Hi Mara, the regional transport authority and two hospital trusts are about to tender for coffee in halls that have no staffed café at night. I want us to bid with a robotic coffee kiosk: a free-standing glazed cabinet where people watch a robot make the drink, put a lid on it and hand it over. They order on a screen and pay with a phone. Plan for 120 kiosks a year. Price counts for half the score, so the build cost has to stay under about €25,000 each.

The sites give us a 230 V, 16 A socket and nothing else, so no water and no drain. Stay under 3.5 kW. It gets a floor space 1.25 m square, it comes in through doors 1.2 m wide and 2.1 m high, and two people must be able to push it. Keep it under 350 kg empty. The halls reach 35 °C. Cups and lids are already under contract: 8 oz paper cups, 80 mm across the rim and 92 mm high, with snap-on lids. The robot must handle 0.5 kg at the cup. We need 70 lidded drinks between visits, half of them with milk.

It's a public place, so expect kicks. Everything a customer touches has to lie between 600 and 1,300 mm above the floor. Nobody may reach the moving robot, yet a slow customer shouldn't hold up the next order. Nothing that closes on a hand may press harder than 75 N. Milk that has become warm must never be served. The tender also asks for a test to the vending machine standard, EN 60335-2-75.

The designer's answer:

**What the brief loads onto the design**

- Cup: 0.5 kg, held at the end of whatever carries it.
- Stock for 70 drinks: with 150 ml of milk in half of them, 35 × 0.15 = 5.3 l of milk. Water and waste travel on board.
- Rolling: 300 kg empty (an estimate). On an uneven floor a stiff frame rests mostly on two castors on a diagonal, 150 kg each. With about 50 kg of water, milk and beans it would be 175 kg.

**Moving the cup**

1. *A six-axis arm serves all the stations.* The cup visits a dropper, a spout, a lid press and the hatch. A gantry would have to reach back under the fascia and forward into the hatch, under a cover at both ends. An arm turns between them. Every station lies within 470 mm of its base axis, so links of 260 and 245 mm work half folded.

2. *We build the arm from bought reducers and motors.* A finished arm of this reach would take a large part of the €25,000. Ours has two joint sizes, three of each, and joints of one size share every made piece.

3. *The shoulder sets the large joint.* At full stretch with the cup upright, the estimated masses of links, hand and cup give 3.2 × 0.13 + 1.6 × 0.42 + 1.8 × 0.505 + 0.85 × 0.63 + 0.5 × 0.74 = 2.9 kg m, and 2.9 × 9.81 = 28 N m. The motor gives 0.42 N m × 100 × 70 % = 29 N m. The reducer's peak is 70 N m. The brake holds 0.6 × 100 = 60 N m. The elbow needs about 12 N m, more than the small joint's 5, so it takes the large one too. The base bears the same overhang as the shoulder, as a tilting moment on its crossed roller bearing.

4. *The wrist takes the small joint.* Even with every mass at its full distance from the axis, which no pose reaches, it carries (0.5 × 0.255 + 0.85 × 0.16 + 0.9 × 0.1) × 9.81 = 3.5 N m, against 5.

5. *The lid is pressed on over an anvil, not in the hand.* The press gives up to 100 N. The hand holds the cup 0.23 m out from the wrist, so that is up to 23 N m, against the small joint's peak of 11. The cup therefore stands on a 3 mm steel shelf under the ram. A lidded cup on it stands 19.5 mm below the parked ram.

6. *Two racks on one pinion close the fingers.* 0.09 N m on a 4.5 mm pitch radius gives 20 N, or 10 N a jaw before losses. The silicone pads have the cup's cone and sit below its rim, which catches on them if the cup slips.

7. *One cable runs inside the arm.* It is 3.5 mm thick and passes in separate lengths from servo board to servo board through tubes in the hollow shafts; a 2.5 mm lead goes on to the hand. Nothing hangs outside to catch on a station.

**Handing over without letting anyone in**

8. *Hatch and shutter form a lock.* With a plain hatch, the arm would have to stop whenever a customer is slow. Here the arm sets the cup in a booth and draws back. A shutter closes behind the cup, and only then does the hatch open. Each door has power to open only while the other is shut. If neither is shut, the arm's contactors drop and its brakes close.

9. *Both doors sink into the cabinet.* A hinged door would swing at the customer. The opening is 170 × 176 mm and the travel 188 mm. The current limit leaves 0.11 N m at the lead screw: 0.11 × 2π × 0.6 / 0.008 m = 52 N.

10. *The console sits under the hatch.* Screen, scanner and hatch opening span 735 to 1,156 mm above the floor.

**Living on one socket**

11. *Water comes from two 19 litre bottles,* through a changeover valve. Waste goes to a 20 litre tank, and grounds to a slide-in bin. Four sleeves of each give 100 cups and 80 lids.

12. *Heaters run in turn.* Coffee machine 2,000 W, foamer 1,200 W, refrigerator 70 W and supplies 672 W before their losses add up to 3.9 kW. Without the foamer's heater it is 2.7 kW.

13. *Milk is guarded by a thermometer in the cold room.* More than 15 minutes above 6 °C, or a power cut of that length, locks milk drinks out until the attendant resets them.

14. *The electrics have a closed box of their own* beside the wet bay. A filtered fan cools it, and cables leave through its floor.

**Cabinet**

15. *Two welded frames of 40 × 40 × 2 mm tube carry the load, and 1.5 mm sheet and glazing cover them.* Pressed panels would need tools that 120 a year don't repay. The arm bolts through two rails, with sleeves that keep the tubes from being crushed. A bonded stiffener 520 mm above the floor backs the front skin against kicks.

16. *It rolls, emptied, on four castors rated at 150 kg and stands on four screw feet.*

**How the pieces are made**

- Frames: sawn tube, drilled and welded. Rivet slots in the frame cross those in pillars and jambs and take up 2 mm of scatter each way.
- Skins, rear doors and booth: DC01, laser cut and bent. Large corners are rolled to a 90 mm radius, and bends have relief cuts.
- Deck, floor pan and drip tray: stainless 304, because they get wet.
- Joint housings and elbow: A356, investment cast with walls of 3 mm and more, then machined at the seats. At 360 housings of each size a year a die wouldn't pay.
- Motor cases, flanges and link tubes: turned 6061. Joint caps: printed PA12.
- Door guides: milled acetal. Finger pads: moulded silicone.
- Bought: coffee machine, foamer, refrigerator, dropper, lid press, reducers, motors, flat glass and switchgear.

**Order of assembly and service**

1. Weld and coat the lower frame; fit feet, castors, floor pan and hatch drive.
2. Lay the deck on; mount coffee machine, foamer, and partition with dispensers.
3. Build each joint on the bench. Couple them from the pedestal outward, plug the cables, then close the caps. Bolt the arm down.
4. Bolt on the upper frame; add fascia and electric box.
5. Fit hatch frame, shutter, booth, front glass and roof, then the front skin and console.
6. Fit pillars, refrigerator, bottles, tank and bin, then six doors.

The attendant works through the rear and side doors. Through the rear door, the inner bottle comes out only after the outer one.

**Check against the brief**

- 0.5 kg at the cup: to be tested. 28 of 29 N m at full stretch rests on estimated link masses, and with the cup tipped the shoulder would need all 29, so the controller has to keep the arm out of that pose. This is the thinnest margin in the arm. Before release the masses have to be worked out from the model; if they need more than 29 N m, the links must become lighter.
- 70 lidded drinks, half with milk: cups (100), lids (80) and milk (7.5 l) are met. So is water: 70 × 0.24 − 5.3 = 11.5 l in the cups and 20 l in the waste tank take 32 of 38 l. The hopper holds about 1 kg of beans, 14 g a drink, where one takes about 10 g. Waste is to be tested: 20 l leaves 0.29 l a drink for rinsing and drips. If every drink had milk, the can would last for 50.
- Floor space: met with the doors shut, 1,014 × 1,100 mm of 1,250 × 1,250 over hinges, console and stop buttons. An open service door needs about 0.75 m more at the sides and back, most of which is outside that space. Will the buyers keep it free for the attendant?
- Doors: met, 1,014 of 1,200 mm wide and 1,885 of 2,100 mm high. The 60 mm wheels will want a ramp at high thresholds.
- Pushed by two people: to be tested, and only emptied, since 150 kg on each of two castors is their full rating. One that breaks could tip the kiosk onto whoever pushes it, so they have to give way to castors rated for at least (350 + 50) / 2 = 200 kg, whose fit under the frame has to be checked.
- Under 350 kg: met on the 300 kg estimate; to be weighed.
- 3.5 kW from one socket: met at 2.7 kW plus the supplies' losses, as long as the heaters take turns.
- Touch heights: met, 735 to 1,156 mm, within 600 to 1,300.
- Paying with a phone: the scanner reads a code on its screen. A contactless reader isn't in the model yet; do the buyers want one?
- Closing force under 75 N: 52 N at the hatch by calculation; to be measured. The lid press gives 100 N, but it is out of the customer's reach and stops when a service door opens.
- No reach to the robot: not met as long as the arm can break a pane. The lock of two doors and the switches on all six service doors guard only the doorways.
- A slow customer: partly met. The next drink is made meanwhile, but it can't be handed over until the booth is empty. Will the buyers accept that wait, or do they want a second booth, with two more doors and drives? It would be 230 mm wide, and only 186 mm are free between the first one and the arm's base plate, so one of these would have to move.
- Warm milk: not met, and to be tested. The lock-out acts after 15 minutes over 6 °C, and it measures the cold room, not the milk itself. The probe has to hang in the milk and lock milk drinks out as soon as it reads over 6 °C, until a fresh can is in; that is one more part to clean.
- 35 °C halls, kicks and EN 60335-2-75: to be tested.
- €25,000: not costed; parts and labour have to be priced before we bid. Shared joints, bought appliances and sheet without press tools serve it.

One more trade-off: the joints' full ranges would let the arm hit glass and stations. Only the controller prevents that. A pane that it breaks could cut people watching and let them reach the arm, so all panes have to be polycarbonate, like the hatch door. That bends about 30 times as far as glass (2.3 against 70 GPa): the side doors, on two hinges and one lock, need a stiff frame so that nobody can pry a corner open, and the fixed panes need deeper channels. The panes will scratch sooner, and a test has to show that they stop the arm at full speed. The model below still has the old panes, milk probe and castors, and can't be released until all three are changed.

design.py (build123d, millimetres) builds the pieces and their assembly, and ends with product, the parts list, where each made piece names the folder of its shop programs. Its other words: bodies: what moves as one, the first standing still; joins: how the copies of a body hold; joints: a tree, each at 0 in the pose drawn; stops: copies that meet at the end of a range; couples: gears, screws, belts and cables; cables: drawn only; order: each copy with the way it comes from, and how far; show: about six seconds of the product at work; yearly: how many are made in a year; spec: the ratings, loads, sizes and flows of such a product; drives: what moves each axis; tools: tool points with their payload. Part 1 of 6:

FILE: design.py
import math
from collections import defaultdict
from dataclasses import dataclass
from functools import cache
from itertools import pairwise

from build123d import *


# ---------------------------------------------------------------- cabinet
WIDTH = 1000  # the depth is the same
CORNER_R = 90
SKIN_LOW, SKIN_TOP, ROOF_LOW, HEIGHT = 80, 980, 1815, 1885
SHEET, BEND_R, PLATE = 1.5, 1.5, 6
HALF = WIDTH / 2
INNER = HALF - SHEET  # inner face of the skins
TANGENT = HALF - CORNER_R  # where the round corners begin
SEAM = TANGENT - 5  # where skins and panes meet
LAP = SEAM - 1  # half length of the flanges and ledges behind the skins

# ---------------------------------------------------------------- frames
TUBE, TUBE_WALL, TUBE_R = 40, 2, 3
POST = 440  # middle of the posts from the middle of the kiosk
FRAME_IN, FRAME_OUT = POST - TUBE / 2, POST + TUBE / 2
BASE_LOW = 100
BASE_TOP = BASE_LOW + TUBE
PAN_TOP = BASE_TOP + SHEET
DECK_TOP = 968
DECK_LOW = DECK_TOP - SHEET
TOP_HIGH = HEIGHT - SHEET
TOP_LOW = TOP_HIGH - TUBE
RAIL_BOLT, RAIL_BOLT_HOLE = 390, 8
SLEEVE_D, SLEEVE_WALL, SLEEVE_HOLE, WELD_CHAMFER = 12, 1.5, 12.1, 15  # they keep bolts from crushing the rails
RAIL_RIVETS = (-290, -130, 130, 290)
RIVET_HOLE, RIVET_SLOT, STUD_HOLE, LEAD_HOLE = 4.2, 8.2, 7, 16
FLOOR_RAILS, MACHINE_RAIL = (-150, 200), 200
LEDGE_IN, LEDGE_DROP, LEDGE_RIVET = 448, 60, 45
DECK_DROP = 68
LOW_STUD_Z, LOW_STUDS = 90, (-220, 0, 220)
HIGH_STUD_Z, HIGH_STUDS = 912, (-360, 0, 360)
SKIN_FLANGE, STIFFENER_Z, STIFFENER_W, STIFFENER_L = 25, 520, 40, 790
PAN_X, PAN_Y, PAN_RIM, CORNER_BEAD, EDGE_BEAD = 417, 443, 20, 5, 7
GUSSET_IN, GUSSET_OUT = 375, 466  # foot plate of an upper post
PAN_EARTH, DECK_EARTH, ROOF_EARTH = (395, 400), (385, 385), (-385, 385)  # every earth stud stands on bare metal, and holds nothing but its wire
FRONT_EARTH, PILLAR_EARTH, DOOR_EARTH, SKIN_EARTH, CONSOLE_EARTH = (380, 640), (388, 840), (250, 345), (250, 840), (80, -25)
WELD_STUD_FLANGE = 1  # its height

# ---------------------------------------------------------------- feet and castors
FOOT_AT, FOOT_PAD, FOOT_M, FOOT_H = 407, 90, 12, 125
CASTOR_X, WHEEL_D, WHEEL_Z, TRAIL = 295, 60, 32, 21
CASTOR_Y, CASTOR_HOLES, WHEEL_W, CASTOR_PLATE = 410, 46, 24, 8
CASTOR_TOP = BASE_LOW - CASTOR_PLATE

# ---------------------------------------------------------------- glazing
GLASS, GLASS_OUT = 6, 494
CHANNEL_W, CHANNEL_H, GASKET, GASKET_SIDE, BUTT_JOINT = 15, 12, 3, 3.5, 2  # the pane squeezes the gasket's sides to 3
PANE_ROOM, CORNER_ROOM = 2, 3  # under the roof, for the frame's scatter and for warmth
GLASS_MID = GLASS_OUT - GLASS / 2
PANE_LOW, PANE_TOP = DECK_TOP + SHEET + GASKET, TOP_HIGH - SHEET - GASKET - PANE_ROOM
SIDE_LOW, SIDE_TOP, SIDE_HINGES = SKIN_TOP + 3, ROOF_LOW - 3, (1130, 1665)  # the side panes are doors, hinged at the rear
SIDE_MID, JAMB_HALF = (SIDE_LOW + SIDE_TOP) / 2, (SIDE_TOP - SIDE_LOW) / 2 + 2
SIDE_SWING, SIDE_LOCK_X, JAMB_STOP, SIDE_KEEPER = 185, -326, 19, 14.6  # the cam passes 0.1 behind its keeper
DOOR_FOAM, DOOR_FOAM_W, DOOR_FOAM_WALL = 9.5, 12, 1.5  # a hollow D; the shut door squeezes it by 2.4, which takes 25 N at the lock
GLASS_AXIS, GLASS_KNUCKLE, GLASS_BOLT, GLASS_BOSS, GLASS_BUSH = 7, 9, 36, 8, 10  # glass hinge: its pin off the pane, and its bosses from the pin
GLASS_HOLE, GLASS_LOCK_HOLE, LOCK_SLEEVE, LOCK_COLLAR = 14, 26, 23, 34  # the holes leave 2 and 1.5 all round, and lie 3 thicknesses and more from the edge
GLASS_PAD, GLASS_PAD_SHUT, CLAMP_W, CLAMP_T = 1.5, 1.25, 28, 3  # only rubber and nylon touch the pane

# ---------------------------------------------------------------- console
HATCH_X = 210  # middle of console and hatch
CONSOLE_W, CONSOLE_LOW, CONSOLE_TOP = 296, 715, 967
CONSOLE_DEEP, CONSOLE_LEAN = 28, 10  # at its top; the face leans back
SCREEN_W, SCREEN_H, SCREEN_DOWN = 240, 152, 89  # middle below the console's top, along the face
SCANNER_W, SCANNER_H, SCANNER_DOWN = 66, 56, 208
SCREEN_STUDS = [(sx * 131, sy * 50 - SCREEN_DOWN) for sx in (-1, 1) for sy in (-1, 1)]
SCANNER_STUDS = [(sx * 46, -SCANNER_DOWN) for sx in (-1, 1)]
WINDOW_SEAL_W, WINDOW_SEAL_T, WINDOW_BOSS = 5, 1.5, 1  # screen and scanner stand on bosses, and squeeze their gaskets by a third
CONSOLE_GAP, CONSOLE_TAPE, CONSOLE_TAPE_W = 2, 3, 4  # top and sides press on foam tape; the gap underneath drains
CLEAT_Z, CLEAT_L, CLEAT_T, CLEAT_IN, CLEAT_OUT = 850, 180, 3, 116, 24
CLEAT_STUDS, CLEAT_SCREWS = [(128, s * 45) for s in (-1, 1)], [(-16, s * 75) for s in (-1, 1)]  # from its middle height
CONSOLE_CABLE = (HATCH_X + 128, 735)

# ---------------------------------------------------------------- hatch
FRAME_W, FRAME_H, OPENING_W, OPENING_H = 235, 208, 170, 176
FRAME_LIP, FRAME_LAP, FRAME_BACK, TAPE, TAPE_W = 3, 10, -480, 1.5, 7
FRAME_SEAT = -GLASS_OUT - 1  # the lip squeezes its foam tape by a third
GRID_T, GRID_LOW, GRID_TOP = 15, 990, 1170  # light grid across the opening
GUIDE_IN, GUIDE_W, GUIDE_LOW, GUIDE_TOP, GROOVE_DEEP = 87, 25, 705, 1180, 8
GUIDE_MID, GUIDE_SCREW_X = (GUIDE_LOW + GUIDE_TOP) / 2, 101
GUIDE_HOLES = (-207.5, -70, 70, 207.5)  # from its middle
BRACKET_Y = -FRAME_OUT - SHEET
BRACKET_W, BRACKET_LOW, BRACKET_TOP, BRACKET_DEEP = 230, 695, 960, 54
SLIDER_T, SLIDER_Y, SLIDER_LOW, SLIDER_TOP, SLIDER_TRAVEL = 5, -473, 890, 1168, 188  # the hatch door; it laps the opening by 12
CARRIER_T, CARRIER_Z, CARRIER_W, CARRIER_NECK, CARRIER_SCREWS, CARRIER_SCREW_Z = 3, 902, 84, 22, 30, 917
DOOR_SLEEVE, DOOR_SLEEVE_HOLE, STRIP_W = 7, 7.5, 18  # steel sleeves bear the screws' force, and the door only its drive's 50 N
SPINDLE_Y, SPINDLE_L, SPINDLE_LEAD = -436, 225, 8  # Tr8 x 8, four starts
STEPPER_L, STEPPER_BRAKE = 40, 30  # the brake holds the door while the motor is off
NEMA17_HOLES, NEMA17_PILOT, NUT_PCD = 31, 22, 16  # NEMA 17 face
TARGET, TARGET_X, TARGET_Z, END_NOSE = 24, 60, 907, 6  # on the door itself; it is off the upper switch's face after 11, while the door still laps the opening
END_SWITCHES = [(TARGET_X, TARGET_Z + 7), (TARGET_X, TARGET_Z - 7 - SLIDER_TRAVEL)]
SILL_GAP, WIPER_W, WIPER_H = 1.5, 6, 11  # the deck's slot on both sides of the door, and the wipers over it
TRAY_Y, TRAY_W, TRAY_D, TRAY_H = -409, 170, 98, 12
GRILLE_TOP = 981
DRAIN_D, DRAIN_L, FINGER_HOLE = 10, 30, 20

# ---------------------------------------------------------------- booth behind the hatch; its shutter is a second hatch door with the same drive
BOOTH_HALF, BOOTH_TOP, BOOTH_FRONT = 115, 1183, -482.5
BOOTH_FOOT, BOOTH_FOOT_Y, BOOTH_RIVET_Y = 22, (-420, -350), (-410, -360)
BOOTH_SENSOR, BOOTH_LEAD = (-385, 1010), (-428, 998)
TAB_X, TAB_W, TAB_T, TAB_LOW, TAB_RIVET_Z = 83, 22, 3, 835, (850, 895)  # two tabs on the arm's front rail carry the shutter's drive

# ---------------------------------------------------------------- rear
PILLAR_EDGE, PILLAR_RIVETS, LOCK_L, KEEPER = 365, (376, 394), 16, 15.4  # the cam passes 0.8 behind its keeper
MID_Z = (SKIN_LOW + ROOF_LOW) / 2  # pillars and doors are turned over about this height
DOOR_GAP, DOOR_FLANGE = 3, 14
DOOR_HALF, DOOR_LOW, DOOR_TOP = PILLAR_EDGE - DOOR_GAP, SKIN_LOW + 2, MID_Z - DOOR_GAP / 2
HINGE_X, HINGE_Z, HINGE_L, HINGE_HOLE, HINGE_PITCH, KNUCKLE = PILLAR_EDGE - DOOR_GAP / 2, (240, 790), 60, 18, 36, 7
LOCK_X, LOCK_Z, DOOR_SWING = -338, 515, 182
DOOR_FLANGE_Z, KEEPER_HALF = (150, 890), 180
FAN_AT, VENT_AT, FAN, FAN_DEEP, FAN_HOLES = (230, 520), (-200, 780), 120, 25, 105  # a fan blows in through a filter, and the air leaves through another
STOP_AT = (388, 1100)  # a stop button on the outside of each pillar
SWITCH_X, SWITCH_Y, SWITCH_OUT, SWITCH_GAP, SWITCH_FOOT = 300, 466, 85, 3, 13  # every door has its switch at the lock's side, so far from the deck
SIDE_SWITCH_BACK = INNER - GLASS_OUT + GLASS + SHEET  # a side door's target stands so much further in than a rear door

# ---------------------------------------------------------------- the side skins are doors too, hinged at the rear
SKIN_MID = (SKIN_LOW + SKIN_TOP) / 2  # they and their jambs are turned over about this height
SKIN_HINGES, SKIN_FLANGE_Z, SKIN_JAMB_RIVETS = ((SKIN_MID - z, SKIN_MID + z) for z in (280, 365, MID_Z - SKIN_MID))
SKIN_SWITCH_X = 240

# ---------------------------------------------------------------- stations behind the glass
PARTITION_X, FASCIA_Y, FASCIA_LOW, FASCIA_RIGHT = -246, 70, 1452, 320
PARTITION_BACK, PARTITION_TOP, RETURN = 260, 1835, 24
PARTITION_DECK_RIVETS, PARTITION_FASCIA_RIVETS = (110, 165, 235), (1500, 1790)
CAMERA_X, CAMERA_Z, CAMERA_SCREWS = 53, 1499, 24
ANTENNA_Y, ANTENNA_Z, ANTENNA_D, ANTENNA_H = 200, 1650, 50, 15  # on the partition's left face, where it looks out through the glass door
BREWER_X, BREWER_W, BREWER_HEAD_LOW, BREWER_HEAD_TOP = 77, 274, 1285, 1435
BREWER_FRONT, BREWER_BODY, BREWER_BACK, SPOUT_Y, SPOUT_Z, DRIP_TOP = 20, 150, 475, 85, 1125, 1000
BREWER_SCREWS = [(BREWER_X + sx * 115, y) for sx in (-1, 1) for y in (100, 390)]
CHUTE, BREWER_PORT = (0, 320), (150, 320)  # grounds fall through one, hoses and cables pass the other
FOAMER_X, FOAMER_W, FOAMER_TOP = 307, 134, 1403
FOAMER_Y, FOAMER_D = 270, 240
FOAMER_PORT = (261, FOAMER_Y)
FOAMER_SCREWS = [(FOAMER_X, FOAMER_Y + s * 100) for s in (-1, 1)]
LIDS_X, LIDS_LOW, LIDS_TOP = -163, 1328, 1430
STATION_Y = 160  # of the cup and lid columns
RAM_MOUTH, RAM_SKIRT, RAM_STROKE, ANVIL_Z, ANVIL_W = 1314, 5, 40, 1190, 130  # the lid press, and the shelf on which the cup stands under it; a lidded cup passes 19.5 under the ram
LIDS_SCREWS = [(STATION_Y + s * 45, z) for s in (-1, 1) for z in (1350, 1410)]
CUPS_X, SHELF_Z, COLUMN_D = -355, 1218, 90
CUP_COLUMN_TOP, LID_COLUMN_TOP, SLEEVES = 1600, 1740, 4  # a whole sleeve of cups or lids goes in between column and roof
SHELF_T, SHELF_W, SHELF_DROP, DROPPER_H, DROPPER_PCD = 3, 140, 80, 58, 110
SHELF_SCREWS = [(STATION_Y + s * 50, SHELF_Z - 55) for s in (-1, 1)]
CUP_RIM, CUP_TOP, CUP_BASE, CUP_H, CUP_PITCH, CUP_COUNT = 80, 76, 56, 92, 5.5, 25  # 8 oz paper cup, and how many are in a sleeve
LID_PITCH, LID_DOME, LID_COUNT = 4, 12, 20
LID_RIM, LID_DOME_FOOT, LID_DOME_TOP, LID_WALL = 82, 72, 68, 0.5
RAM_SEATS = RAM_MOUTH + RAM_SKIRT - ANVIL_Z - CUP_H - LID_WALL  # after this stroke the lid is home
PORT, PORT_D = (-57, -70), 100  # spoilt cups are dropped here
RISER, SENSOR_LEAD, REAR_LEAD, PORT_HOLE = (-275, 290), (385, -355), (395, 330), 50  # holes for cables
LAMP_Y, LAMP_STUDS = -200, 315
RELEASE_AT = (-380, -160)  # the button that frees the brakes, by the left door

# ---------------------------------------------------------------- inside the cabinet
PANEL_BACK, PANEL_FRONT, PANEL_REAR, PANEL_LOW, PANEL_TOP = 364, -175, 345, 280, 885  # a closed box; its lid, the shield, faces the right side door
PANEL_X, PANEL_RIVETS, UPRIGHT, UPRIGHT_X = PANEL_BACK + SHEET, (320, 850), 20, 435
DIN_RAILS = {"Top-hat rail": (770, 335, -165), "Raised top-hat rail": (590, 335, 105), "Short top-hat rail": (590, 95, -160), "Low top-hat rail": (400, 291, -165)}  # height, rear end and front end
DIN_RAISE, DIN_END = 60, 8  # switch and breakers stand so far off the panel that their levers come out through the shield
SHIELD_IN, SHIELD_GAP, SHIELD_T = 12, 120, 3
SHIELD_WINDOW = (119, 321, 567, 613)
ENTRY_X, ENTRY_Y, ENTRY_PITCH, ENTRY_COLUMNS, ENTRY_ROWS = 416, -90, 12, 6, 9  # cables leave through the floor of the box, by a plate of rubber membranes
PANEL_FAN_AT, PANEL_FAN, PANEL_FAN_HOLES = (200, 62), 92, 82.5  # a fan in its floor blows in through a filter; its y, and how far it stands from the back
VENT_Z, VENT_SLOT = (670, 750, 830), (40, 2)  # the air leaves past supplies and computer, high in the front end
EARTH_AT = (320, 400)
FRIDGE_X, FRIDGE_Y, FRIDGE_W, FRIDGE_D, FRIDGE_H = 35, 195, 240, 470, 500
COLD_W, COLD_BACK, COLD_LOW, COLD_TOP, FRIDGE_DOOR, FRIDGE_LUGS = 180, -70, 45, 470, 40, (30, 444)  # its room, from the middle of its foot
CAN_Y, CAN_SIZE, CAN_PROBE, THERMOMETER_AT = 100, (160, 170, 300), 40, (-10, 300)  # the milk, in the same frame
VALVE_Z, VALVE_SCREWS, VALVE_PORT, VALVE_PORT_Z, VALVE_INLETS = 400, [(0, -24), (0, 24)], 22, 15, 7.5  # the rinse valve sits on the cold room's rear wall
FRIDGE_HOSES, FRIDGE_LEADS = [(s * 65, COLD_BACK + VALVE_PORT_Z) for s in (-1, 1)], [(0, 15), (CAN_PROBE, 30), (COLD_W / 2 - 6, THERMOMETER_AT[0])]  # through its roof
BOTTLES, BOTTLE_D, BOTTLE_H = [(-272, 290), (-272, 10)], 270, 490
TANK_AT, TANK_SIZE, TANK_NECK, TANK_H = (260, 220), (200, 420, 260), (200, 330), 300  # for waste water
BIN_X, BIN_FRONT, BIN_SIZE, BIN_RIM = -25, -140, (170, 560, 200), 15  # one bin under the chute and the waste port
RUNNER_Z, RUNNER_W = 890, 15
PUMP_AT, CHANGEOVER_AT, FILTER_AT, FOOT_STUDS = (-300, -240), (-170, -260), (-370, 350), 55
FILTER_L, FILTER_PORTS = 320, [(FILTER_AT[0] + 46, FILTER_AT[1] + s * 18, DECK_LOW - 55) for s in (-1, 1)]
GLAND_AT, LEAK_AT = (386, 300), (340, -60)

# ---------------------------------------------------------------- arm
ARM_X, SHOULDER_Z, UPPER_ARM, FOREARM = -203, 1192, 260, 245
UPPER_ARM_RISE, FOREARM_RISE = 21, -74
UPPER_WAIST, FORE_WAIST = 56, 43
ARM_Y = -280
UPPER_BORE, FORE_BORE, ELBOW_OFFSET, ELBOW_MOUTH, ELBOW_BALL = 50, 37, 42, 48, 64
ARM_PLATE_D, ARM_PLATE_T, ARM_BOLTS, ARM_CABLE_HOLE = 224, 12, 56, 30
ARM_BOLTS_BACK = 25  # the square of its bolts lies so far behind the arm's axis, and leaves room for the shutter
PEDESTAL_FOOT, PEDESTAL_BORE, PEDESTAL_PCD = 82, 55, 68
PEDESTAL_DOWEL, PEDESTAL_DOWEL_IN, PEDESTAL_SLOT = 5, 9, 6  # one dowel places the pedestal, and the other clocks it in a slot
CAST_WALL, CAST_R, SOCKET_WALL, SOCKET, BLEND, FRONT_RING, CAP_SEAT = 3, 1.5, 3.5, 12, 4, 11, 7
CASE_FLANGE, STACK_Z, BEARING_W, END_PLATE, BRAKE_H, STANDOFF, BOARD_T = 4, 8, 5, 6, 11, 25, 1.6
LEAD_IN, FIT, PRESS, BOND, CORD = 0.5, 0.04, 0.02, 0.05, 1.5  # chamfer, pilot play, interference, glue gap, O-ring
FACE_CORD, FACE_GROOVE, SEAL_W, WAVE_H = 1, (1.5, 0.75), 3, 1.4  # O-rings and lip seal round the reducer's grease; the rotor's wave washer as fitted
PIN_D, PIN_L, PIN_IN, PIN_DOWN, PIN_SLOT = 3, 8, 5, 3, 5  # a radial dowel in every spigot clocks it in a slot of its socket
LEAD_SLOT, LEAD_SLOT_ANGLE = 6, 90  # the motor's leads lie in it while the housing is pushed over them
NOTCH_W, BUS_NOTCH, MOTOR_NOTCH, GRIP_HOLE = 8, 0, 130, 7  # leads come round the servo board's edge at these angles, and the bus through its middle
BUS_IN_ANGLE, BUS_OUT_ANGLE, MOTOR_PLUG_ANGLE, BRAKE_PLUG_ANGLE = 217, 263, 90, 332  # all plugs are keyed and stand on top of the board
BUS_PLUG, BRAKE_PLUG, HAND_PLUG = (6.4, 11, 15.5), (4.25, 5.75, 7.3), (3.2, 6.75, 5.7)  # across, along and high when mated: Nano-Fit 2 x 4, GH 2 and PicoBlade 4
BUS_D = 3.5
BUS_BEND = 3.05 * BUS_D
HUB_FLAT, GUARD_PRESS = 0.5, 0.09
RATIO = 100


@dataclass(frozen=True)
class Size:
    """One size of joint. In its frame z = 0 is the housing's front face, +z points to the cap and +x to the branch."""

    name: str
    od: float  # housing
    length: float
    mouth: float  # end of the branch, from the axis
    spigot: float  # output flange, and the socket that takes one
    throat: float  # bore of the branch
    screws: int  # round a socket, and round the bearing
    ring_od: float  # crossed roller bearing
    ring_pcd: float
    ring_m: float
    ring_w: float
    race: float
    flex_t: float  # flexspline's flange
    pitch_d: float
    spline_od: float  # circular spline
    spline_w: float
    out_pcd: float
    out_screws: int
    stator: float  # frameless motor
    stack: float
    winding: float
    gap_d: float
    air: float
    rotor_bore: float
    bearing_d: float
    bearing_od: float
    hub: float  # seats of wave generator and brake
    bore: float  # of the rotor shaft
    tube: float  # cable tube
    journal: float  # its turned ends
    tube_bore: float
    steady_w: float  # the bearing that steadies its far end in the rotor
    seal_od: float  # lip seal on the rotor shaft's nose
    wave_t: float  # strip of the rotor's wave washer
    pin_angle: float
    case_od: float
    cap_top: float
    board_d: float
    lead: float  # phase lead
    motor_plug: tuple

    middle = property(lambda j: j.length / 2)
    branch = property(lambda j: j.spigot + 2 * SOCKET_WALL)
    room = property(lambda j: j.od - 2 * CAST_WALL)
    cap_bore = property(lambda j: j.room + 1)
    bearing_seat = property(lambda j: j.bearing_od + 0.02)  # the outer rings slide in
    tail = property(lambda j: j.hub - 1)  # both ends of the rotor shaft
    flex_z = property(lambda j: -CASE_FLANGE - j.flex_t)
    ring_z = property(lambda j: j.flex_z - j.ring_w)
    spline_z = property(lambda j: j.ring_z - 0.5)
    out_z = property(lambda j: j.spline_z - j.spline_w)
    out_holes = property(lambda j: ring_of(j.out_pcd, j.out_screws, 180 / j.screws + 180 / j.out_screws))  # between the socket's screws
    flat = property(lambda j: j.hub / 2 - HUB_FLAT)
    flex_pilot = property(lambda j: j.pitch_d + 9)
    case_end = property(lambda j: STACK_Z + j.stack + 7)
    case_pcd = property(lambda j: (j.case_od + j.stator) / 2)
    lead_z = property(lambda j: STACK_Z + j.stack + 2.8)
    rear_bearing_z = property(lambda j: j.case_end - 1.5)
    brake_z = property(lambda j: j.case_end + END_PLATE)
    encoder_z = property(lambda j: j.brake_z + BRAKE_H + 1)
    flats = property(lambda j: ((j.out_z + 0.5, j.spline_z + 6), (j.brake_z - 0.5, j.encoder_z)))  # they drive the wave generator and the brake disc
    board_z = property(lambda j: j.brake_z + 2 + STANDOFF)
    post_z = property(lambda j: j.board_z + BOARD_T + STANDOFF)
    flange_end = property(lambda j: j.out_z - SOCKET)
    seal_z = property(lambda j: j.out_z - 1.2 - SEAL_W)
    grease_rings = property(lambda j: (j.flex_pilot + 4, j.pitch_d + 2))  # bores of the O-rings on motor case and output flange
    steady_z = property(lambda j: j.encoder_z + 4)
    rings_top = property(lambda j: j.board_z - 3)  # of the encoder rings
    tube_end = property(lambda j: j.rings_top - 0.6)
    plug_r = property(lambda j: j.case_pcd / 2 - 1)


LARGE = Size("Large", od=82, length=80, mouth=55, spigot=63, throat=57, screws=6, ring_od=80, ring_pcd=74, ring_m=3, ring_w=16, race=62, flex_t=2.5, pitch_d=43,
             spline_od=60, spline_w=7, out_pcd=54, out_screws=12, stator=50, stack=14, winding=4, gap_d=35, air=0.6, rotor_bore=26, bearing_d=17, bearing_od=26, hub=15, bore=11,
             tube=10, journal=8, tube_bore=6, steady_w=4, seal_od=20, wave_t=0.5, pin_angle=0, case_od=62, cap_top=100, board_d=70, lead=1.5, motor_plug=(8.5, 11.8, 16.5))
SMALL = Size("Small", od=64, length=64, mouth=46, spigot=48, throat=41, screws=4, ring_od=62, ring_pcd=56, ring_m=2.5, ring_w=12, race=47, flex_t=2, pitch_d=28,
             spline_od=45, spline_w=5.5, out_pcd=37, out_screws=4, stator=40, stack=8, winding=3.6, gap_d=25.5, air=0.4, rotor_bore=17, bearing_d=12, bearing_od=21, hub=11, bore=8,
             tube=7, journal=6, tube_bore=4.6, steady_w=3, seal_od=14, wave_t=0.32, pin_angle=22.5, case_od=50, cap_top=89, board_d=56, lead=1.1, motor_plug=(4, 8.5, 15.5))
PEDESTAL_H = SHOULDER_Z - LARGE.middle + LARGE.out_z - DECK_TOP - ARM_PLATE_T

# ---------------------------------------------------------------- hand
TOOL_D, TOOL_PCD, TOOL_PILOT, TOOL_DOWEL, TOOL_L = 63, 50, 31.5, 6, 56  # ISO 9409-1-50-4-M6
TOOL_SLOT, TOOL_SLOT_DEEP = 7, 6  # the pilot centres the hand, and the flange's dowel clocks it in a radial slot
TOOL_FACE, TOOL_ROOM, HAND_LEAD_D, LEAD_GRIP_H = 14, 44, 2.5, 2  # behind its face the flange is hollow, for a loop in the hand's lead
HAND_L, HAND_MOTOR_Z, HAND_WELL_Z, HAND_PILOT_L, HAND_BORE, HAND_SEAT, COVER_T = 42, 31, 33.4, 4, 18, 8, 3
MODULE, PINION_TEETH, PINION_W = 0.5, 18, 5
MOTOR_SHAFT, SHAFT_FLAT = 3, 1  # N20 gear motor; the flat from the axis
PINION_R = MODULE * PINION_TEETH / 2
RACK_BACK, RACK_T, RACK_FROM, RACK_TO, RACK_PLAY = 11.5, 7, -30, 22, 0.05
RACK_GAPS = range(-9, 6)  # tooth gaps, in pitches from the pinion
PINION_Z = HAND_L - RACK_T + 0.5
LUG_FROM, LUG_TO, LUG_Y, LUG_W, FINGER_SCREWS = 1, 16, 7.5, 6, (6.5, 13)
JAW_SHUT, JAW_OPEN = -3, 12
COVER_SCREWS = [(sx * 7, sy * 22) for sx in (-1, 1) for sy in (-1, 1)]
FINGER_Z, FINGER_H, FINGER_T, FINGER_ARC = HAND_L + COVER_T + 0.5, 22, 4.5, (-40, 28)
GRIP_Z, GRIP_HIGH, PAD_BACK, PAD_H, PAD_ARC, PAD_SQUEEZE = 122, 68, 38.5, 20, 24, 0.2  # the cup's axis from the flange; gripped so high above its base
HAND_BOARD_D, HAND_BOARD_SCREW, HAND_LEADS, SPACER = 31, 12.5, (-5.5, 0), 1

# ---------------------------------------------------------------- threads: pitch, clearance hole, across the flats of the nut, its height
THREAD = {1.6: (0.35, 1.8, 3.2, 1.3), 2: (0.4, 2.2, 4, 1.6), 2.5: (0.45, 2.9, 5, 2), 3: (0.5, 3.4, 5.5, 2.4), 4: (0.7, 4.5, 7, 3.2),
          5: (0.8, 5.5, 8, 4.7), 6: (1, 6.6, 10, 5.2), 8: (1.25, 9, 13, 6.8), 12: (1.75, 13.5, 18, 10.8)}
PITCH = {m: row[0] for m, row in THREAD.items()}
CLEAR = {m: row[1] for m, row in THREAD.items()}
CAP_HEAD = {1.6: 3, 2: 3.8, 2.5: 4.5, 3: 5.5, 4: 7, 5: 8.5, 6: 10, 8: 13}
SUNK_HEAD, SUNK_BY = 6.72, 0.2  # ISO 10642 M3, and how far it lies under a round face

X, Y, Z = Vector(1, 0, 0), Vector(0, 1, 0), Vector(0, 0, 1)
UP = (Align.CENTER, Align.CENTER, Align.MIN)
DOWN = (Align.CENTER, Align.CENTER, Align.MAX)
CUT = Mode.SUBTRACT
SIDES = (-1, 1)
QUARTERS = [(sx, sy) for sx in SIDES for sy in SIDES]
FRONT = Plane.XZ  # sketches on it read x, z
FLANK = Plane.YZ  # sketches on it read y, z


# ================================================================ sketches and features
def polar(r, degrees):
    return r * math.cos(math.radians(degrees)), r * math.sin(math.radians(degrees))


def ring_of(pcd, count, start=0):
    return [polar(pcd / 2, start + k * 360 / count) for k in range(count)]


def square_of(side, x=0, y=0):
    return [(x + sx * side / 2, y + sy * side / 2) for sx, sy in QUARTERS]


def facing(at, z_way, x_way=None):
    """The place at a point whose z points one way."""
    return Plane(origin=at, z_dir=z_way, x_dir=x_way).location


def half_section(*corners):
    """Half section of a round piece from corners (diameter, z) or (diameter, z, chamfer)."""
    spots, points = [Vector(c[0] / 2, c[1]) for c in corners], []
    for k, corner in enumerate(corners):
        near = (spots[k - 1], spots[(k + 1) % len(spots)]) if len(corner) > 2 else ()
        points += [spots[k] + (p - spots[k]).normalized() * corner[2] for p in near] or [spots[k]]
    with BuildSketch(Plane.XZ) as section:
        with BuildLine():
            Polyline(*points, close=True)
        make_face()
    return section.sketch


def bent(path, plane=Plane.XY, r=BEND_R, t=SHEET):
    """Section of a sheet with one face along path and its metal on the left; r is the inner radius of all bends, or of each."""
    points = [Vector(*p) for p in path]
    ways = [(b - a).normalized() for a, b in pairwise(points)]
    left = [Z.cross(way) for way in ways]
    radii = r if isinstance(r, tuple) else (r,) * (len(points) - 2)
    with BuildSketch(plane) as section:
        with BuildLine():
            for side in (0, t):
                at = points[0] + left[0] * side
                for k, corner in enumerate(points[1:-1]):
                    radius = radii[k] + t * (ways[k].cross(ways[k + 1]).Z > 0)
                    back = radius * math.tan(math.radians(ways[k].get_angle(ways[k + 1])) / 2)
                    start, end = corner - ways[k] * back + left[k] * side, corner + ways[k + 1] * back + left[k + 1] * side
                    Line(at, start)
                    TangentArc(start, end, tangent=ways[k])
                    at = end
                Line(at, points[-1] + left[-1] * side)
            for k in (0, -1):
                Line(points[k], points[k] + left[k] * t)
        make_face()
    return section.sketch


def circles(d, points, plane=Plane.XY):
    with BuildSketch(plane) as sketch:
        with Locations(*points):
            Circle(d / 2)
    return sketch.sketch


def rivet_slots(points, plane, turn=0):
    """Slots that cross those of the other sheet take up the frames' scatter of 2 each way."""
    with BuildSketch(plane) as sketch:
        with Locations(*points):
            SlotOverall(RIVET_SLOT, RIVET_HOLE, rotation=turn)
    return sketch.sketch


def oblong(x0, x1, y0, y1, plane=Plane.XY, r=0):
    with BuildSketch(plane) as sketch:
        with Locations(((x0 + x1) / 2, (y0 + y1) / 2)):
            RectangleRounded(x1 - x0, y1 - y0, r) if r else Rectangle(x1 - x0, y1 - y0)
    return sketch.sketch


def outline(points, plane=Plane.XY):
    with BuildSketch(plane) as sketch:
        with BuildLine():
            Polyline(*points, close=True)
        make_face()
    return sketch.sketch


def hexagon(across, z=0):
    with BuildSketch(Plane.XY.offset(z)) as sketch:
        RegularPolygon(across / 2, 6, major_radius=False)
    return sketch.sketch


def level(z):
    return Plane.XY.offset(z)


def front(y):
    return FRONT.offset(-y)


def flank(x):
    return FLANK.offset(x)


def pierce(sketch, reach=2 * PLATE):
    """Cuts a sketch through whatever lies within reach of its plane."""
    extrude(sketch, amount=reach, both=True, mode=CUT)


def tapped_hole(m, depth):
    """A blind thread down from the current places, with the core hole below it."""
    Cylinder(m / 2, depth, align=DOWN, mode=CUT)
    Cylinder((m - PITCH[m]) / 2, depth + 2 * PITCH[m], align=DOWN, mode=CUT)


def radial(j, d, z):
    """Places of a socket's screws on the diameter d at the height z, each with its z pointing outward."""
    return [facing((*polar(d / 2, a), z), (*polar(1, a), 0), Z) for a in ((k + 0.5) * 360 / j.screws for k in range(j.screws))]


def pin_at(j, z, sign=1):
    """The floor of a spigot's dowel hole, with its z pointing outward."""
    return facing((*polar(j.spigot / 2 - PIN_IN, sign * j.pin_angle), z), (*polar(1, sign * j.pin_angle), 0), Z)


def socket(j, mouth):
    """Bores a socket with a lead-in down from the place of its mouth, slots it for the dowel, and countersinks the holes in its wall."""
    revolve(mouth * half_section((0, 0), (j.spigot + 2 * LEAD_IN, 0), (j.spigot, -LEAD_IN), (j.spigot, -SOCKET), (0, -SOCKET)), Axis(mouth), mode=CUT)
    extrude(mouth * Rot(0, 0, j.pin_angle) * oblong(j.spigot / 2 - 1, j.branch / 2 + 1, -(PIN_D + FIT) / 2, (PIN_D + FIT) / 2), amount=-PIN_SLOT, mode=CUT)
    with Locations(*[mouth * at for at in radial(j, j.branch, -SOCKET / 2)]):
        CounterSinkHole(CLEAR[3] / 2, SUNK_HEAD / 2 + SUNK_BY, SOCKET_WALL + 1, 90)


def notch(r, angle, wide, z=0):
    """A slot from a round end at the radius r out over a rim."""
    with BuildSketch(level(z)) as slot:
        with Locations(polar(r + 10, angle)):
            SlotCenterToCenter(20, wide, rotation=angle)
    return slot.sketch


def face_groove(bore, z, way):
    """Cuts the groove of an O-ring into a face."""
    (wide, deep), middle = FACE_GROOVE, bore + FACE_CORD
    revolve(half_section((middle - wide, z), (middle + wide, z), (middle + wide, z + way * deep), (middle - wide, z + way * deep)), Axis.Z, mode=CUT)


# ================================================================ standard parts
@cache
def make_cap_screw(m, length):  # ISO 4762
    with BuildPart() as screw:
        revolve(half_section((0, -length), (m, -length, m / 10), (m, 0), (CAP_HEAD[m], 0), (CAP_HEAD[m], m, m / 10), (0, m)), Axis.Z)
        extrude(hexagon(0.8 * m, m), amount=-m / 2, mode=CUT)
    return screw.part


@cache
def make_button_screw(m, length):  # ISO 7380
    with BuildPart() as screw:
        revolve(half_section((0, -length), (m, -length, m / 10), (m, 0), (1.9 * m, 0), (1.9 * m, 0.1 * m), (1.5 * m, 0.38 * m), (0.8 * m, 0.55 * m), (0, 0.55 * m)), Axis.Z)
        extrude(hexagon(0.6 * m, 0.55 * m), amount=-0.35 * m, mode=CUT)
    return screw.part


@cache
def make_sunk_screw(length):  # ISO 10642 M3
    with BuildPart() as screw:
        revolve(half_section((0, -length), (3, -length, 0.3), (3, (3 - SUNK_HEAD) / 2), (SUNK_HEAD, 0), (0, 0)), Axis.Z)
        extrude(hexagon(2), amount=-1.1, mode=CUT)
    return screw.part


@cache
def make_nut(m, across=None, high=None, flange=0):  # ISO 4032, or a thin or flanged one
    with BuildPart() as nut:
        extrude(hexagon(across or THREAD[m][2]), amount=high or THREAD[m][3])
        if flange:
            Cylinder(flange / 2, m / 5, align=UP)
        Hole(m / 2)
    return nut.part


@cache
def make_stud(m, length):  # self-clinching, flush with the sheet
    with BuildPart() as stud:
        revolve(half_section((0, 0), (m, 0), (m, length, 0.6), (0, length)), Axis.Z)
    return stud.part


@cache
def make_weld_stud():  # ISO 13918 PT M5 x 12
    with BuildPart() as stud:
        revolve(half_section((0, 0), (6.5, 0), (6.5, WELD_STUD_FLANGE), (5, WELD_STUD_FLANGE), (5, 12, 0.5), (0, 12)), Axis.Z)
    return stud.part


@cache
def make_standoff(m, length, deep, male=True):
    with BuildPart() as standoff:
        extrude(hexagon(THREAD[m][2]), amount=length)
        Cylinder(m / 2, deep, align=DOWN if male else UP, mode=Mode.ADD if male else CUT)
        with Locations((0, 0, length)):
            Cylinder(m / 2, deep, align=DOWN, mode=CUT)
    return standoff.part


@cache
def make_ring(bore, od, high):  # a washer, spacer or bush
    with BuildPart() as ring:
        Cylinder(od / 2, high, align=UP)
        Hole(bore / 2)
    return ring.part


@cache
def make_rivet(grip, sealed=False):  # blind rivet 4 x 8, as set
    with BuildPart() as rivet:
        revolve(half_section((2.4, 1.7), (5.4, 1.4), (8.4, 0.6), (8.4, 0), (4, 0), (4, -grip), (5.8, -grip - 0.1), (5.8, -grip - 2.4), (4.3, -grip - 4), (2.4, -grip - 4)), Axis.Z)
        if sealed:
            extrude(circles(4, [(0, 0)], level(-grip - 4)), amount=1)
    return rivet.part


@cache
def make_dowel(d, length):  # ISO 2338
    with BuildPart() as dowel:
        revolve(half_section((0, 0), (d, 0, 0.5), (d, length, 0.5), (0, length)), Axis.Z)
    return dowel.part


@cache
def make_o_ring(bore, cord=CORD):
    with BuildPart() as ring:
        Torus((bore + cord) / 2, cord / 2)
    return ring.part


def raceway(d, wide, ring):
    return [(d, wide / 2 - ring / 5), (d - ring / 3, wide / 2), (d, wide / 2 + ring / 5)]


@cache
def make_bearing_inner(bore, wide=BEARING_W, ring=2.9):
    with BuildPart() as inner:
        revolve(half_section((bore, 0, ring / 10), (bore + ring, 0), *raceway(bore + ring, wide, ring), (bore + ring, wide), (bore, wide, ring / 10)), Axis.Z)
    return inner.part


@cache
def make_bearing_outer(bore, od, wide=BEARING_W, ring=2.9):
    seal, land = bore + ring + 0.1, od - ring
    with BuildPart() as outer:
        revolve(half_section((seal, 0.3), (land, 0.3), (land, 0), (od, 0, ring / 10), (od, wide, ring / 10), (land, wide), (land, wide - 0.3), (seal, wide - 0.3), *raceway(seal, wide, ring)[::-1]), Axis.Z)
    return outer.part


@cache
def make_wave_washer(j):
    """Three waves, at its working height."""
    rise = (WAVE_H - j.wave_t) / 2
    wave = lambda d: Edge.make_spline([(*polar(d / 2, a), rise + polar(rise, 3 * a)[0]) for a in range(0, 360, 10)], periodic=True)
    with BuildPart() as washer:
        extrude(Face.make_surface_from_curves(wave(j.bearing_od - 4.2), wave(j.bearing_od - 0.4)), amount=j.wave_t, dir=Z)
    return washer.part


@cache
def make_lip_seal(j):
    lip, heel, od = j.tail - 0.1, j.seal_od - 1.6, j.seal_od + 0.1
    with BuildPart() as seal:
        revolve(half_section((j.tail + 0.8, 0), (od, 0, 0.3), (od, SEAL_W), (heel, SEAL_W), (heel, 0.8), (j.tail + 1.6, 0.8), (j.tail + 1.2, 2.6), (lip, 2)), Axis.Z)
    return seal.part


# ================================================================ joints: made pieces
def branch_mouth(j):
    return facing((j.mouth, 0, j.middle), X, Z)


@cache
def housing_body(j):
    """Barrel and branch, blended, before they are hollowed."""
    with BuildPart() as body:
        Cylinder(j.od / 2, j.length, rotation=(0, 0, 180), align=UP)
        with Locations(branch_mouth(j)):
            Cylinder(j.branch / 2, j.mouth, align=DOWN)
        fillet([e for e in body.edges() if e.geom_type not in (GeomType.CIRCLE, GeomType.LINE)], BLEND)
    return body.part


@cache
def make_housing(j):
    with BuildPart() as housing:
        add(housing_body(j))
        revolve(half_section((0, 0), (j.case_od + 2 * LEAD_IN, 0), (j.case_od, LEAD_IN), (j.case_od, FRONT_RING), (j.room, FRONT_RING), (j.room, j.length - CAP_SEAT),
                             (j.cap_bore, j.length - CAP_SEAT), (j.cap_bore, j.length - LEAD_IN), (j.cap_bore + 2 * LEAD_IN, j.length), (0, j.length)), Axis.Z, mode=CUT)
        fillet(housing.edges().filter_by(GeomType.CIRCLE).filter_by_position(Axis.Z, FRONT_RING, FRONT_RING).sort_by(SortBy.RADIUS)[-1], CAST_R)
        with Locations(branch_mouth(j)):
            Cylinder(j.throat / 2, j.mouth, align=DOWN, mode=CUT)
        socket(j, branch_mouth(j))
        with Locations(*[facing((*p, 0), -Z) for p in ring_of(j.ring_pcd, j.screws)]):
            tapped_hole(j.ring_m, 8.3)
    return housing.part


@cache
def make_motor_case(j):
    barrel, groove, nose = j.case_od - FIT, j.case_od - 1.6 * CORD, -CASE_FLANGE - 1.5
    with BuildPart() as case:
        revolve(half_section((j.bearing_od - 2.5, nose), (j.flex_pilot - FIT, nose, LEAD_IN), (j.flex_pilot - FIT, -CASE_FLANGE), (j.ring_od, -CASE_FLANGE), (j.ring_od, 0), (barrel, 0),
                             (barrel, 3), (groove, 3), (groove, 5), (barrel, 5), (barrel, j.case_end, LEAD_IN), (j.stator + BOND, j.case_end, LEAD_IN), (j.stator + BOND, STACK_Z),
                             (j.stator - 2, STACK_Z), (j.stator - 2, 3), (j.bearing_seat, 3, LEAD_IN), (j.bearing_seat, 3 - BEARING_W), (j.bearing_od - 2.5, 3 - BEARING_W)), Axis.Z)
        pierce(circles(CLEAR[j.ring_m], ring_of(j.ring_pcd, j.screws)), CASE_FLANGE)
        with Locations(*[(*p, j.case_end) for p in ring_of(j.case_pcd, 3)]):
            tapped_hole(2.5, 7)
        extrude(notch(j.stator / 2 - LEAD_SLOT, LEAD_SLOT_ANGLE, LEAD_SLOT, j.lead_z - 2), amount=j.case_end, mode=CUT)
        face_groove(j.grease_rings[0], -CASE_FLANGE, 1)
    return case.part


@cache
def make_end_plate(j):
    rim, seat, lip = j.case_od - 0.4, j.rear_bearing_z + BEARING_W + WAVE_H, j.bearing_od - 4.4
    with BuildPart() as plate:
        revolve(half_section((j.bearing_seat, j.rear_bearing_z, LEAD_IN), (j.stator, j.rear_bearing_z, LEAD_IN), (j.stator, j.case_end), (rim, j.case_end), (rim, j.brake_z, 0.3),
                             (lip, j.brake_z), (lip, seat), (j.bearing_seat, seat)), Axis.Z)
        pierce(notch(j.case_pcd / 2 - 1, LEAD_SLOT_ANGLE, LEAD_SLOT, j.brake_z))
        pierce(circles(CLEAR[2.5], ring_of(j.case_pcd, 3), level(j.brake_z)))
        pierce(circles(2.5, ring_of(j.case_pcd, 3, 60), level(j.brake_z)))  # tapped for the standoffs
    return plate.part


@cache
def make_rotor_shaft(j):
    nose, hub, free, seat, collar = j.seal_z + 0.4, j.hub + PRESS, j.bearing_d - 0.4, j.bearing_d + 0.01, j.bearing_d + 2.5
    magnets, low, high, slip, tail, end = j.rotor_bore - 0.03, STACK_Z - 2, STACK_Z + j.stack + 2, j.hub - FIT, j.tail + PRESS, j.steady_z - 0.5
    with BuildPart() as shaft:
        revolve(half_section((j.bore, nose), (j.tail, nose, LEAD_IN), (j.tail, j.out_z + 0.5), (hub, j.out_z + 0.5 + LEAD_IN), (hub, j.spline_z + 6), (free, j.spline_z + 6), (free, -3), (seat, -2.5),
                             (seat, 3), (collar, 3), (collar, low - 1.5), (j.rotor_bore + 2, low - 1.5), (j.rotor_bore + 2, low), (magnets, low), (magnets, high, LEAD_IN), (collar, high),
                             (collar, j.rear_bearing_z), (seat, j.rear_bearing_z), (seat, j.rear_bearing_z + BEARING_W), (free, j.rear_bearing_z + BEARING_W + 0.5), (free, j.brake_z - 0.5),
                             (slip, j.brake_z - 0.5), (slip, j.encoder_z), (tail, j.encoder_z), (tail, end, 0.3), (j.bore, end)), Axis.Z)
        for start, stop in j.flats:
            extrude(oblong(j.flat, j.hub, -j.hub, j.hub, level(start)), amount=stop - start, mode=CUT)
    return shaft.part


@cache
def make_output_flange(j):
    end, od = j.flange_end, j.spigot - FIT
    with BuildPart() as flange:
        revolve(half_section((j.journal, end), (od, end, LEAD_IN), (od, j.out_z + 2), (j.spline_od + FIT, j.out_z + 2, 0.3), (j.spline_od + FIT, j.out_z), (j.pitch_d, j.out_z),
                             (j.pitch_d, j.out_z - 1), (j.seal_od, j.out_z - 1), (j.seal_od, j.seal_z), (j.journal, j.seal_z)), Axis.Z)
        face_groove(j.grease_rings[1], j.out_z, -1)
        with Locations(*[facing((*p, end), -Z) for p in j.out_holes]):
            CounterBoreHole(CLEAR[3] / 2, 3, 3.5, SOCKET)
        with Locations(*radial(j, j.spigot, j.out_z - SOCKET / 2)):
            tapped_hole(3, 7.5)
        with Locations(pin_at(j, j.out_z - PIN_DOWN)):
            Cylinder(PIN_D / 2, PIN_L, align=UP, mode=CUT)
    return flange.part


@cache
def make_cable_tube(j):
    """Pressed into the output flange up to its shoulder. Its far end slides in a bearing in the rotor and carries the output's encoder ring."""
    tight, slip, step, flare = j.journal + PRESS, j.journal - 0.02, j.steady_z - 1, 0.2
    with BuildPart() as tube:
        revolve(half_section((j.tube_bore, j.flange_end, flare), (tight, j.flange_end, flare), (tight, j.seal_z), (j.tube, j.seal_z), (j.tube, step), (slip, step),
                             (slip, j.tube_end, flare), (j.tube_bore, j.tube_end, flare)), Axis.Z)
    return tube.part


@cache
def make_guard_ring(j):
    """Grips the bearing's outer ring and covers its screw heads."""
    grip, lip = j.ring_od - GUARD_PRESS, j.out_z + 0.5
    with BuildPart() as ring:
        revolve(half_section((j.spigot + 0.6, lip), (j.od + 1.5, lip, 1), (j.od + 1.5, j.ring_z + 4), (grip, j.ring_z + 4, 0.3), (grip, j.ring_z - j.ring_m - 0.3), (j.spigot + 0.6, j.ring_z - j.ring_m - 0.3)), Axis.Z)
    return ring.part


@cache
def make_cap(j):
    plug, groove, inside, low = j.cap_bore - 0.4, j.cap_bore - 1.6 * CORD, j.cap_bore - 6, j.length - CAP_SEAT + 1
    with BuildPart() as cap:
        revolve(half_section((inside, low), (plug, low, LEAD_IN), (plug, low + 2), (groove, low + 2), (groove, low + 4), (plug, low + 4), (plug, j.length), (j.od, j.length),
                             (j.od - 1, j.cap_top), (0, j.cap_top), (0, j.cap_top - 2), (inside, j.cap_top - 2, 2)), Axis.Z)
        fillet(cap.edges().group_by(Axis.Z)[-1], 5)
        extrude(circles(9, ring_of(j.case_pcd, 3, 60), level(j.post_z)), amount=j.cap_top - 2 - j.post_z)
        with Locations(*[(*p, j.cap_top) for p in ring_of(j.case_pcd, 3, 60)]):
            CounterBoreHole(CLEAR[2.5] / 2, 2.75, j.cap_top - j.post_z - 3.4, j.cap_top - j.post_z)
    return cap.part


@cache
def make_servo_board(j):
    with BuildPart() as board:
        with BuildSketch():
            Circle(j.board_d / 2)
            Circle(GRIP_HOLE / 2, mode=CUT)
            for angle in (BUS_NOTCH, MOTOR_NOTCH):
                add(notch(j.plug_r + 2, angle, NOTCH_W), mode=CUT)
            with Locations(*ring_of(j.case_pcd, 3, 60)):
                Circle(1.35, mode=CUT)
            if j is LARGE:  # the pins of the JST VH header
                with Locations((0, j.plug_r + 1.55)):
                    with GridLocations(3.96, 0, 3, 1):
                        Circle(0.85, mode=CUT)
        extrude(amount=BOARD_T)
    return board.part

# ================================================================ joints: bought pieces
@cache
def make_flexspline(j):
    """Hat shaped; its teeth are left off"""
    outer, inner, end = j.pitch_d - 0.1, j.pitch_d - 1.3, j.out_z + 0.5
    with BuildPart() as hat:
        revolve(half_section((j.flex_pilot, -CASE_FLANGE), (j.ring_od, -CASE_FLANGE), (j.ring_od, j.flex_z), (outer, j.flex_z), (outer, end), (inner, end), (inner, j.flex_z + 0.4), (j.flex_pilot, j.flex_z + 0.4)), Axis.Z)
        pierce(circles(CLEAR[j.ring_m], ring_of(j.ring_pcd, j.screws)))
    return hat.part


@cache
def make_roller_outer(j):
    middle = j.flex_z - j.ring_w / 2
    with BuildPart() as ring:
        revolve(half_section((j.race, j.flex_z), (j.ring_od, j.flex_z), (j.ring_od, j.ring_z, 0.3), (j.race, j.ring_z), (j.race, middle - 2), (j.race + 4, middle), (j.race, middle + 2)), Axis.Z)
        pierce(circles(CLEAR[j.ring_m], ring_of(j.ring_pcd, j.screws), level(middle)))
    return ring.part


@cache
def make_roller_inner(j):
    """With its crossed rollers as one ridge"""
    middle, race = j.flex_z - j.ring_w / 2, j.race - 0.1
    with BuildPart() as ring:
        revolve(half_section((j.pitch_d + 2, j.flex_z - 1), (race, j.flex_z - 1), (race, middle + 2), (race + 4, middle), (race, middle - 2), (race, j.spline_z), (j.pitch_d + 2, j.spline_z)), Axis.Z)
        extrude(circles(3, j.out_holes, level(j.spline_z)), amount=8, mode=CUT)
    return ring.part


@cache
def make_circular_spline(j):
    with BuildPart() as spline:
        revolve(half_section((j.pitch_d, j.out_z), (j.spline_od, j.out_z, 0.3), (j.spline_od, j.spline_z), (j.pitch_d, j.spline_z)), Axis.Z)
        pierce(circles(CLEAR[3], j.out_holes, level(j.out_z)))
    return spline.part


def hub_flat(j, z):
    """What fills a hub's bore over the shaft's flat."""
    return oblong(j.flat + FIT, j.hub / 2 + 0.5, -3, 3, level(z))


@cache
def make_wave_generator(j):
    """Its oval cam and flexible bearing are one round disc"""
    cam, nose = j.pitch_d - 1.4, j.out_z + 0.5
    with BuildPart() as generator:
        revolve(half_section((j.hub, nose), (cam, nose, 0.3), (cam, j.spline_z, 0.3), (j.hub + 6, j.spline_z), (j.hub + 6, j.spline_z + 6), (j.hub, j.spline_z + 6)), Axis.Z)
        extrude(hub_flat(j, nose), amount=j.spline_z + 6 - nose)
    return generator.part


@cache
def make_stator(j):
    with BuildPart() as stack:
        revolve(half_section((j.gap_d, 0), (j.stator, 0), (j.stator, j.stack), (j.gap_d, j.stack)), Axis.Z)
        with PolarLocations(j.gap_d / 2, 18):
            Box(2.4, 1.2, j.stack, align=UP, mode=CUT)  # slot mouths
    return stack.part


@cache
def make_windings(j):
    inner, outer = j.gap_d + 2.6, j.stator - 3.2
    with BuildPart() as windings:
        for face, tip in ((0, -j.winding), (j.stack, j.stack + j.winding)):
            revolve(half_section((inner, face), (outer, face), (outer, tip, 0.3 * j.winding), (inner, tip, 0.3 * j.winding)), Axis.Z)
            with Locations((0, 0, tip)):
                with PolarLocations((inner + outer) / 4, 18):
                    Box(j.stator - j.gap_d, 0.8, 1.5 * j.winding, mode=CUT)  # between the coils
    return windings.part


@cache
def make_cable_grip(d):
    """Slit; it holds the bus cable in the board, so that the cable twists along the tube and not at its plug."""
    with BuildPart() as grip:
        revolve(half_section((d, -1), (GRIP_HOLE + 1.2, -1, 0.4), (GRIP_HOLE + 1.2, 0), (GRIP_HOLE + 0.1, 0), (GRIP_HOLE + 0.1, BOARD_T), (GRIP_HOLE + 2, BOARD_T),
                             (GRIP_HOLE + 2, BOARD_T + 1.5), (d + 2, BOARD_T + 8), (d, BOARD_T + 8)), Axis.Z)
    return grip.part


@cache
def make_lead_grip():
    """Slit; it holds the hand's lead in the mouth of the last cable tube, so that no twist or pull reaches the hand's plug."""
    plug = SMALL.tube_bore + 0.2
    with BuildPart() as grip:
        revolve(half_section((HAND_LEAD_D, -6), (plug, -6, 0.5), (plug, 0), (8, 0), (8, LEAD_GRIP_H, 0.5), (HAND_LEAD_D, LEAD_GRIP_H)), Axis.Z)
    return grip.part


@cache
def make_board_plug(across, along, high):
    """A header with its mated plug and their latch; the pins aren't drawn"""
    with BuildPart() as plug:
        extrude(oblong(-across / 2, across / 2, -along / 2, along / 2), amount=0.6 * high)
        extrude(oblong(0.5 - across / 2, across / 2 - 0.5, 0.5 - along / 2, along / 2 - 0.5), amount=high)
        extrude(oblong(0, across / 2 + high / 8, -1.5, 1.5, level(0.4 * high)), amount=0.5 * high)
    return plug.part


@cache
def make_magnet_rotor(j):
    outer = j.gap_d - 2 * j.air
    with BuildPart() as rotor:
        revolve(half_section((j.rotor_bore, -2), (outer, -2), (outer, j.stack + 2), (j.rotor_bore, j.stack + 2)), Axis.Z)
        with PolarLocations(outer / 2, 20):
            Box(0.55 * (outer - j.rotor_bore), 0.5, 4 * j.stack, mode=CUT)  # between the magnets
    return rotor.part


@cache
def make_brake_coil(j):
    z, bore, coil = j.brake_z, j.hub + 5, j.case_pcd - 8
    with BuildPart() as brake:
        revolve(half_section((bore, z), (j.case_od - 0.4, z), (j.case_od - 0.4, z + 2), (coil, z + 2), (coil, z + BRAKE_H, 0.5), (bore, z + BRAKE_H), (bore, z + 4.5), (coil - 4, z + 4.5),
                             (coil - 4, z + 2), (bore, z + 2)), Axis.Z)
        pierce(circles(CLEAR[2.5], ring_of(j.case_pcd, 6), level(z)), 2)
        pierce(notch(j.case_pcd / 2 - 0.5, LEAD_SLOT_ANGLE, LEAD_SLOT, z), 2)
    return brake.part


@cache
def make_brake_disc(j):
    """It floats on the shaft's flat and finds its own place between the brake's faces."""
    z, hub, disc = j.brake_z, j.hub + 4, j.case_pcd - 14
    with BuildPart() as rotor:
        revolve(half_section((j.hub, z + 0.5), (hub, z + 0.5), (hub, z + 2.1), (disc, z + 2.1), (disc, z + 4.4), (hub, z + 4.4), (hub, z + 6.5), (j.hub, z + 6.5)), Axis.Z)
        extrude(hub_flat(j, z + 0.5), amount=6)
    return rotor.part


@cache
def make_motor_ring(j):
    z, hub = j.encoder_z, j.steady_z + j.steady_w
    with BuildPart() as ring:
        revolve(half_section((j.tail, z), (j.tail + 4, z), (j.tail + 4, hub - 2), (j.tube + 20, hub - 2), (j.tube + 20, j.rings_top), (j.tube + 12, j.rings_top), (j.tube + 12, hub),
                             (j.tail + 0.02, hub), (j.tail + 0.02, j.steady_z), (j.tail, j.steady_z)), Axis.Z)
    return ring.part


@cache
def make_output_ring(j):
    """Its lip lies on the tube's end, and that sets its gap to the reader."""
    low = j.rings_top - 3.4
    with BuildPart() as ring:
        revolve(half_section((j.journal, low), (j.tube + 10, low), (j.tube + 10, j.rings_top), (j.tube_bore, j.rings_top), (j.tube_bore, j.tube_end), (j.journal, j.tube_end)), Axis.Z)
    return ring.part


@cache
def make_encoder_reader(j):
    with BuildPart() as reader:
        revolve(half_section((j.tube + 2, j.rings_top + 0.6), (j.tube + 20, j.rings_top + 0.6), (j.tube + 20, j.board_z), (j.tube + 2, j.board_z)), Axis.Z)
    return reader.part


# ================================================================ links
@cache
def make_arm_plate():
    with BuildPart() as plate:
        revolve(half_section((ARM_CABLE_HOLE, 0), (ARM_PLATE_D, 0), (ARM_PLATE_D, ARM_PLATE_T, 2), (ARM_CABLE_HOLE, ARM_PLATE_T, 1)), Axis.Z)
        with Locations(*[(*p, ARM_PLATE_T) for p in square_of(2 * ARM_BOLTS, 0, ARM_BOLTS_BACK)]):
            CounterBoreHole(CLEAR[8] / 2, 7, 8, ARM_PLATE_T)
        with Locations(*[facing((*p, 0), -Z) for p in ring_of(PEDESTAL_PCD, 4, 45)]):
            CounterBoreHole(CLEAR[6] / 2, 5.5, 6.5, ARM_PLATE_T)
        pierce(circles(PEDESTAL_DOWEL, ring_of(PEDESTAL_PCD, 2)), ARM_PLATE_T)  # dowels
    return plate.part


DOWEL_SLOT_AT, DOWEL_HOLE_AT = ring_of(PEDESTAL_PCD, 2)


def dowel_slot():
    with BuildSketch() as sketch:
        with Locations(DOWEL_SLOT_AT):
            SlotOverall(PEDESTAL_SLOT, PEDESTAL_DOWEL + FIT)
    return sketch.sketch


@cache
def make_pedestal():
    j = LARGE
    with BuildPart() as pedestal:
        revolve(half_section((PEDESTAL_BORE, 0), (PEDESTAL_FOOT, 0, LEAD_IN), (PEDESTAL_FOOT, 18), (j.branch, 48), (j.branch, PEDESTAL_H), (PEDESTAL_BORE, PEDESTAL_H)), Axis.Z)
        socket(j, Pos(0, 0, PEDESTAL_H))
        with Locations(*[facing((*p, 0), -Z) for p in ring_of(PEDESTAL_PCD, 4, 45)]):
            tapped_hole(6, 12.5)
        extrude(circles(PEDESTAL_DOWEL, [DOWEL_HOLE_AT]), amount=PEDESTAL_DOWEL_IN, mode=CUT)
        extrude(dowel_slot(), amount=PEDESTAL_DOWEL_IN, mode=CUT)
    return pedestal.part


def tube_pins(j, length):
    return pin_at(j, -PIN_DOWN), pin_at(j, length + PIN_DOWN, -1)


def link_tube(j, length, waist, bore):
    """A tube between two sockets, with a spigot and a collar at each end."""
    spigot, collar, flare = j.spigot - FIT, 6, 30
    end = [(spigot, -SOCKET, LEAD_IN), (spigot, 0), (j.branch, 0), (j.branch, collar), (waist, collar + flare)]
    with BuildPart() as tube:
        revolve(half_section((bore, -SOCKET), *end, *[(c[0], length - c[1], *c[2:]) for c in reversed(end)], (bore, length + SOCKET)), Axis.Z)
        with Locations(*radial(j, j.spigot, -SOCKET / 2), *radial(j, j.spigot, length + SOCKET / 2)):
            Cylinder(1.5, (j.spigot - bore) / 2 + 1, align=DOWN, mode=CUT)  # tapped M3
        with Locations(*tube_pins(j, length)):
            Cylinder(PIN_D / 2, PIN_L, mode=CUT)
            Cylinder(PIN_D / 2, PIN_L, align=UP, mode=CUT)
    return tube.part


UPPER_TUBE_L = UPPER_ARM - 2 * LARGE.mouth
FORE_TUBE_L = FOREARM - ELBOW_MOUTH - SMALL.mouth
ELBOW_IN = facing((0, 0, 0), -Z, X)
ELBOW_OUT = facing((ELBOW_MOUTH, 0, ELBOW_OFFSET), X, Z)


@cache
def make_upper_tube():
    return link_tube(LARGE, UPPER_TUBE_L, UPPER_WAIST, UPPER_BORE)


@cache
def make_fore_tube():
    return link_tube(SMALL, FORE_TUBE_L, FORE_WAIST, FORE_BORE)


def knuckle(mouth, ball):
    """Half section of the elbow's stem: it narrows from the mouth to a ball round the forearm's axis."""
    with BuildSketch(Plane.XZ) as section:
        with BuildLine():
            Polyline((0, ELBOW_OFFSET + ball / 2), (0, 0), (mouth / 2, 0), (mouth / 2, SOCKET))
            Spline((mouth / 2, SOCKET), (ball / 2, ELBOW_OFFSET), tangents=((0, 1), (0, 1)))
            CenterArc((0, ELBOW_OFFSET), ball / 2, 0, 90)
        make_face()
    return section.sketch
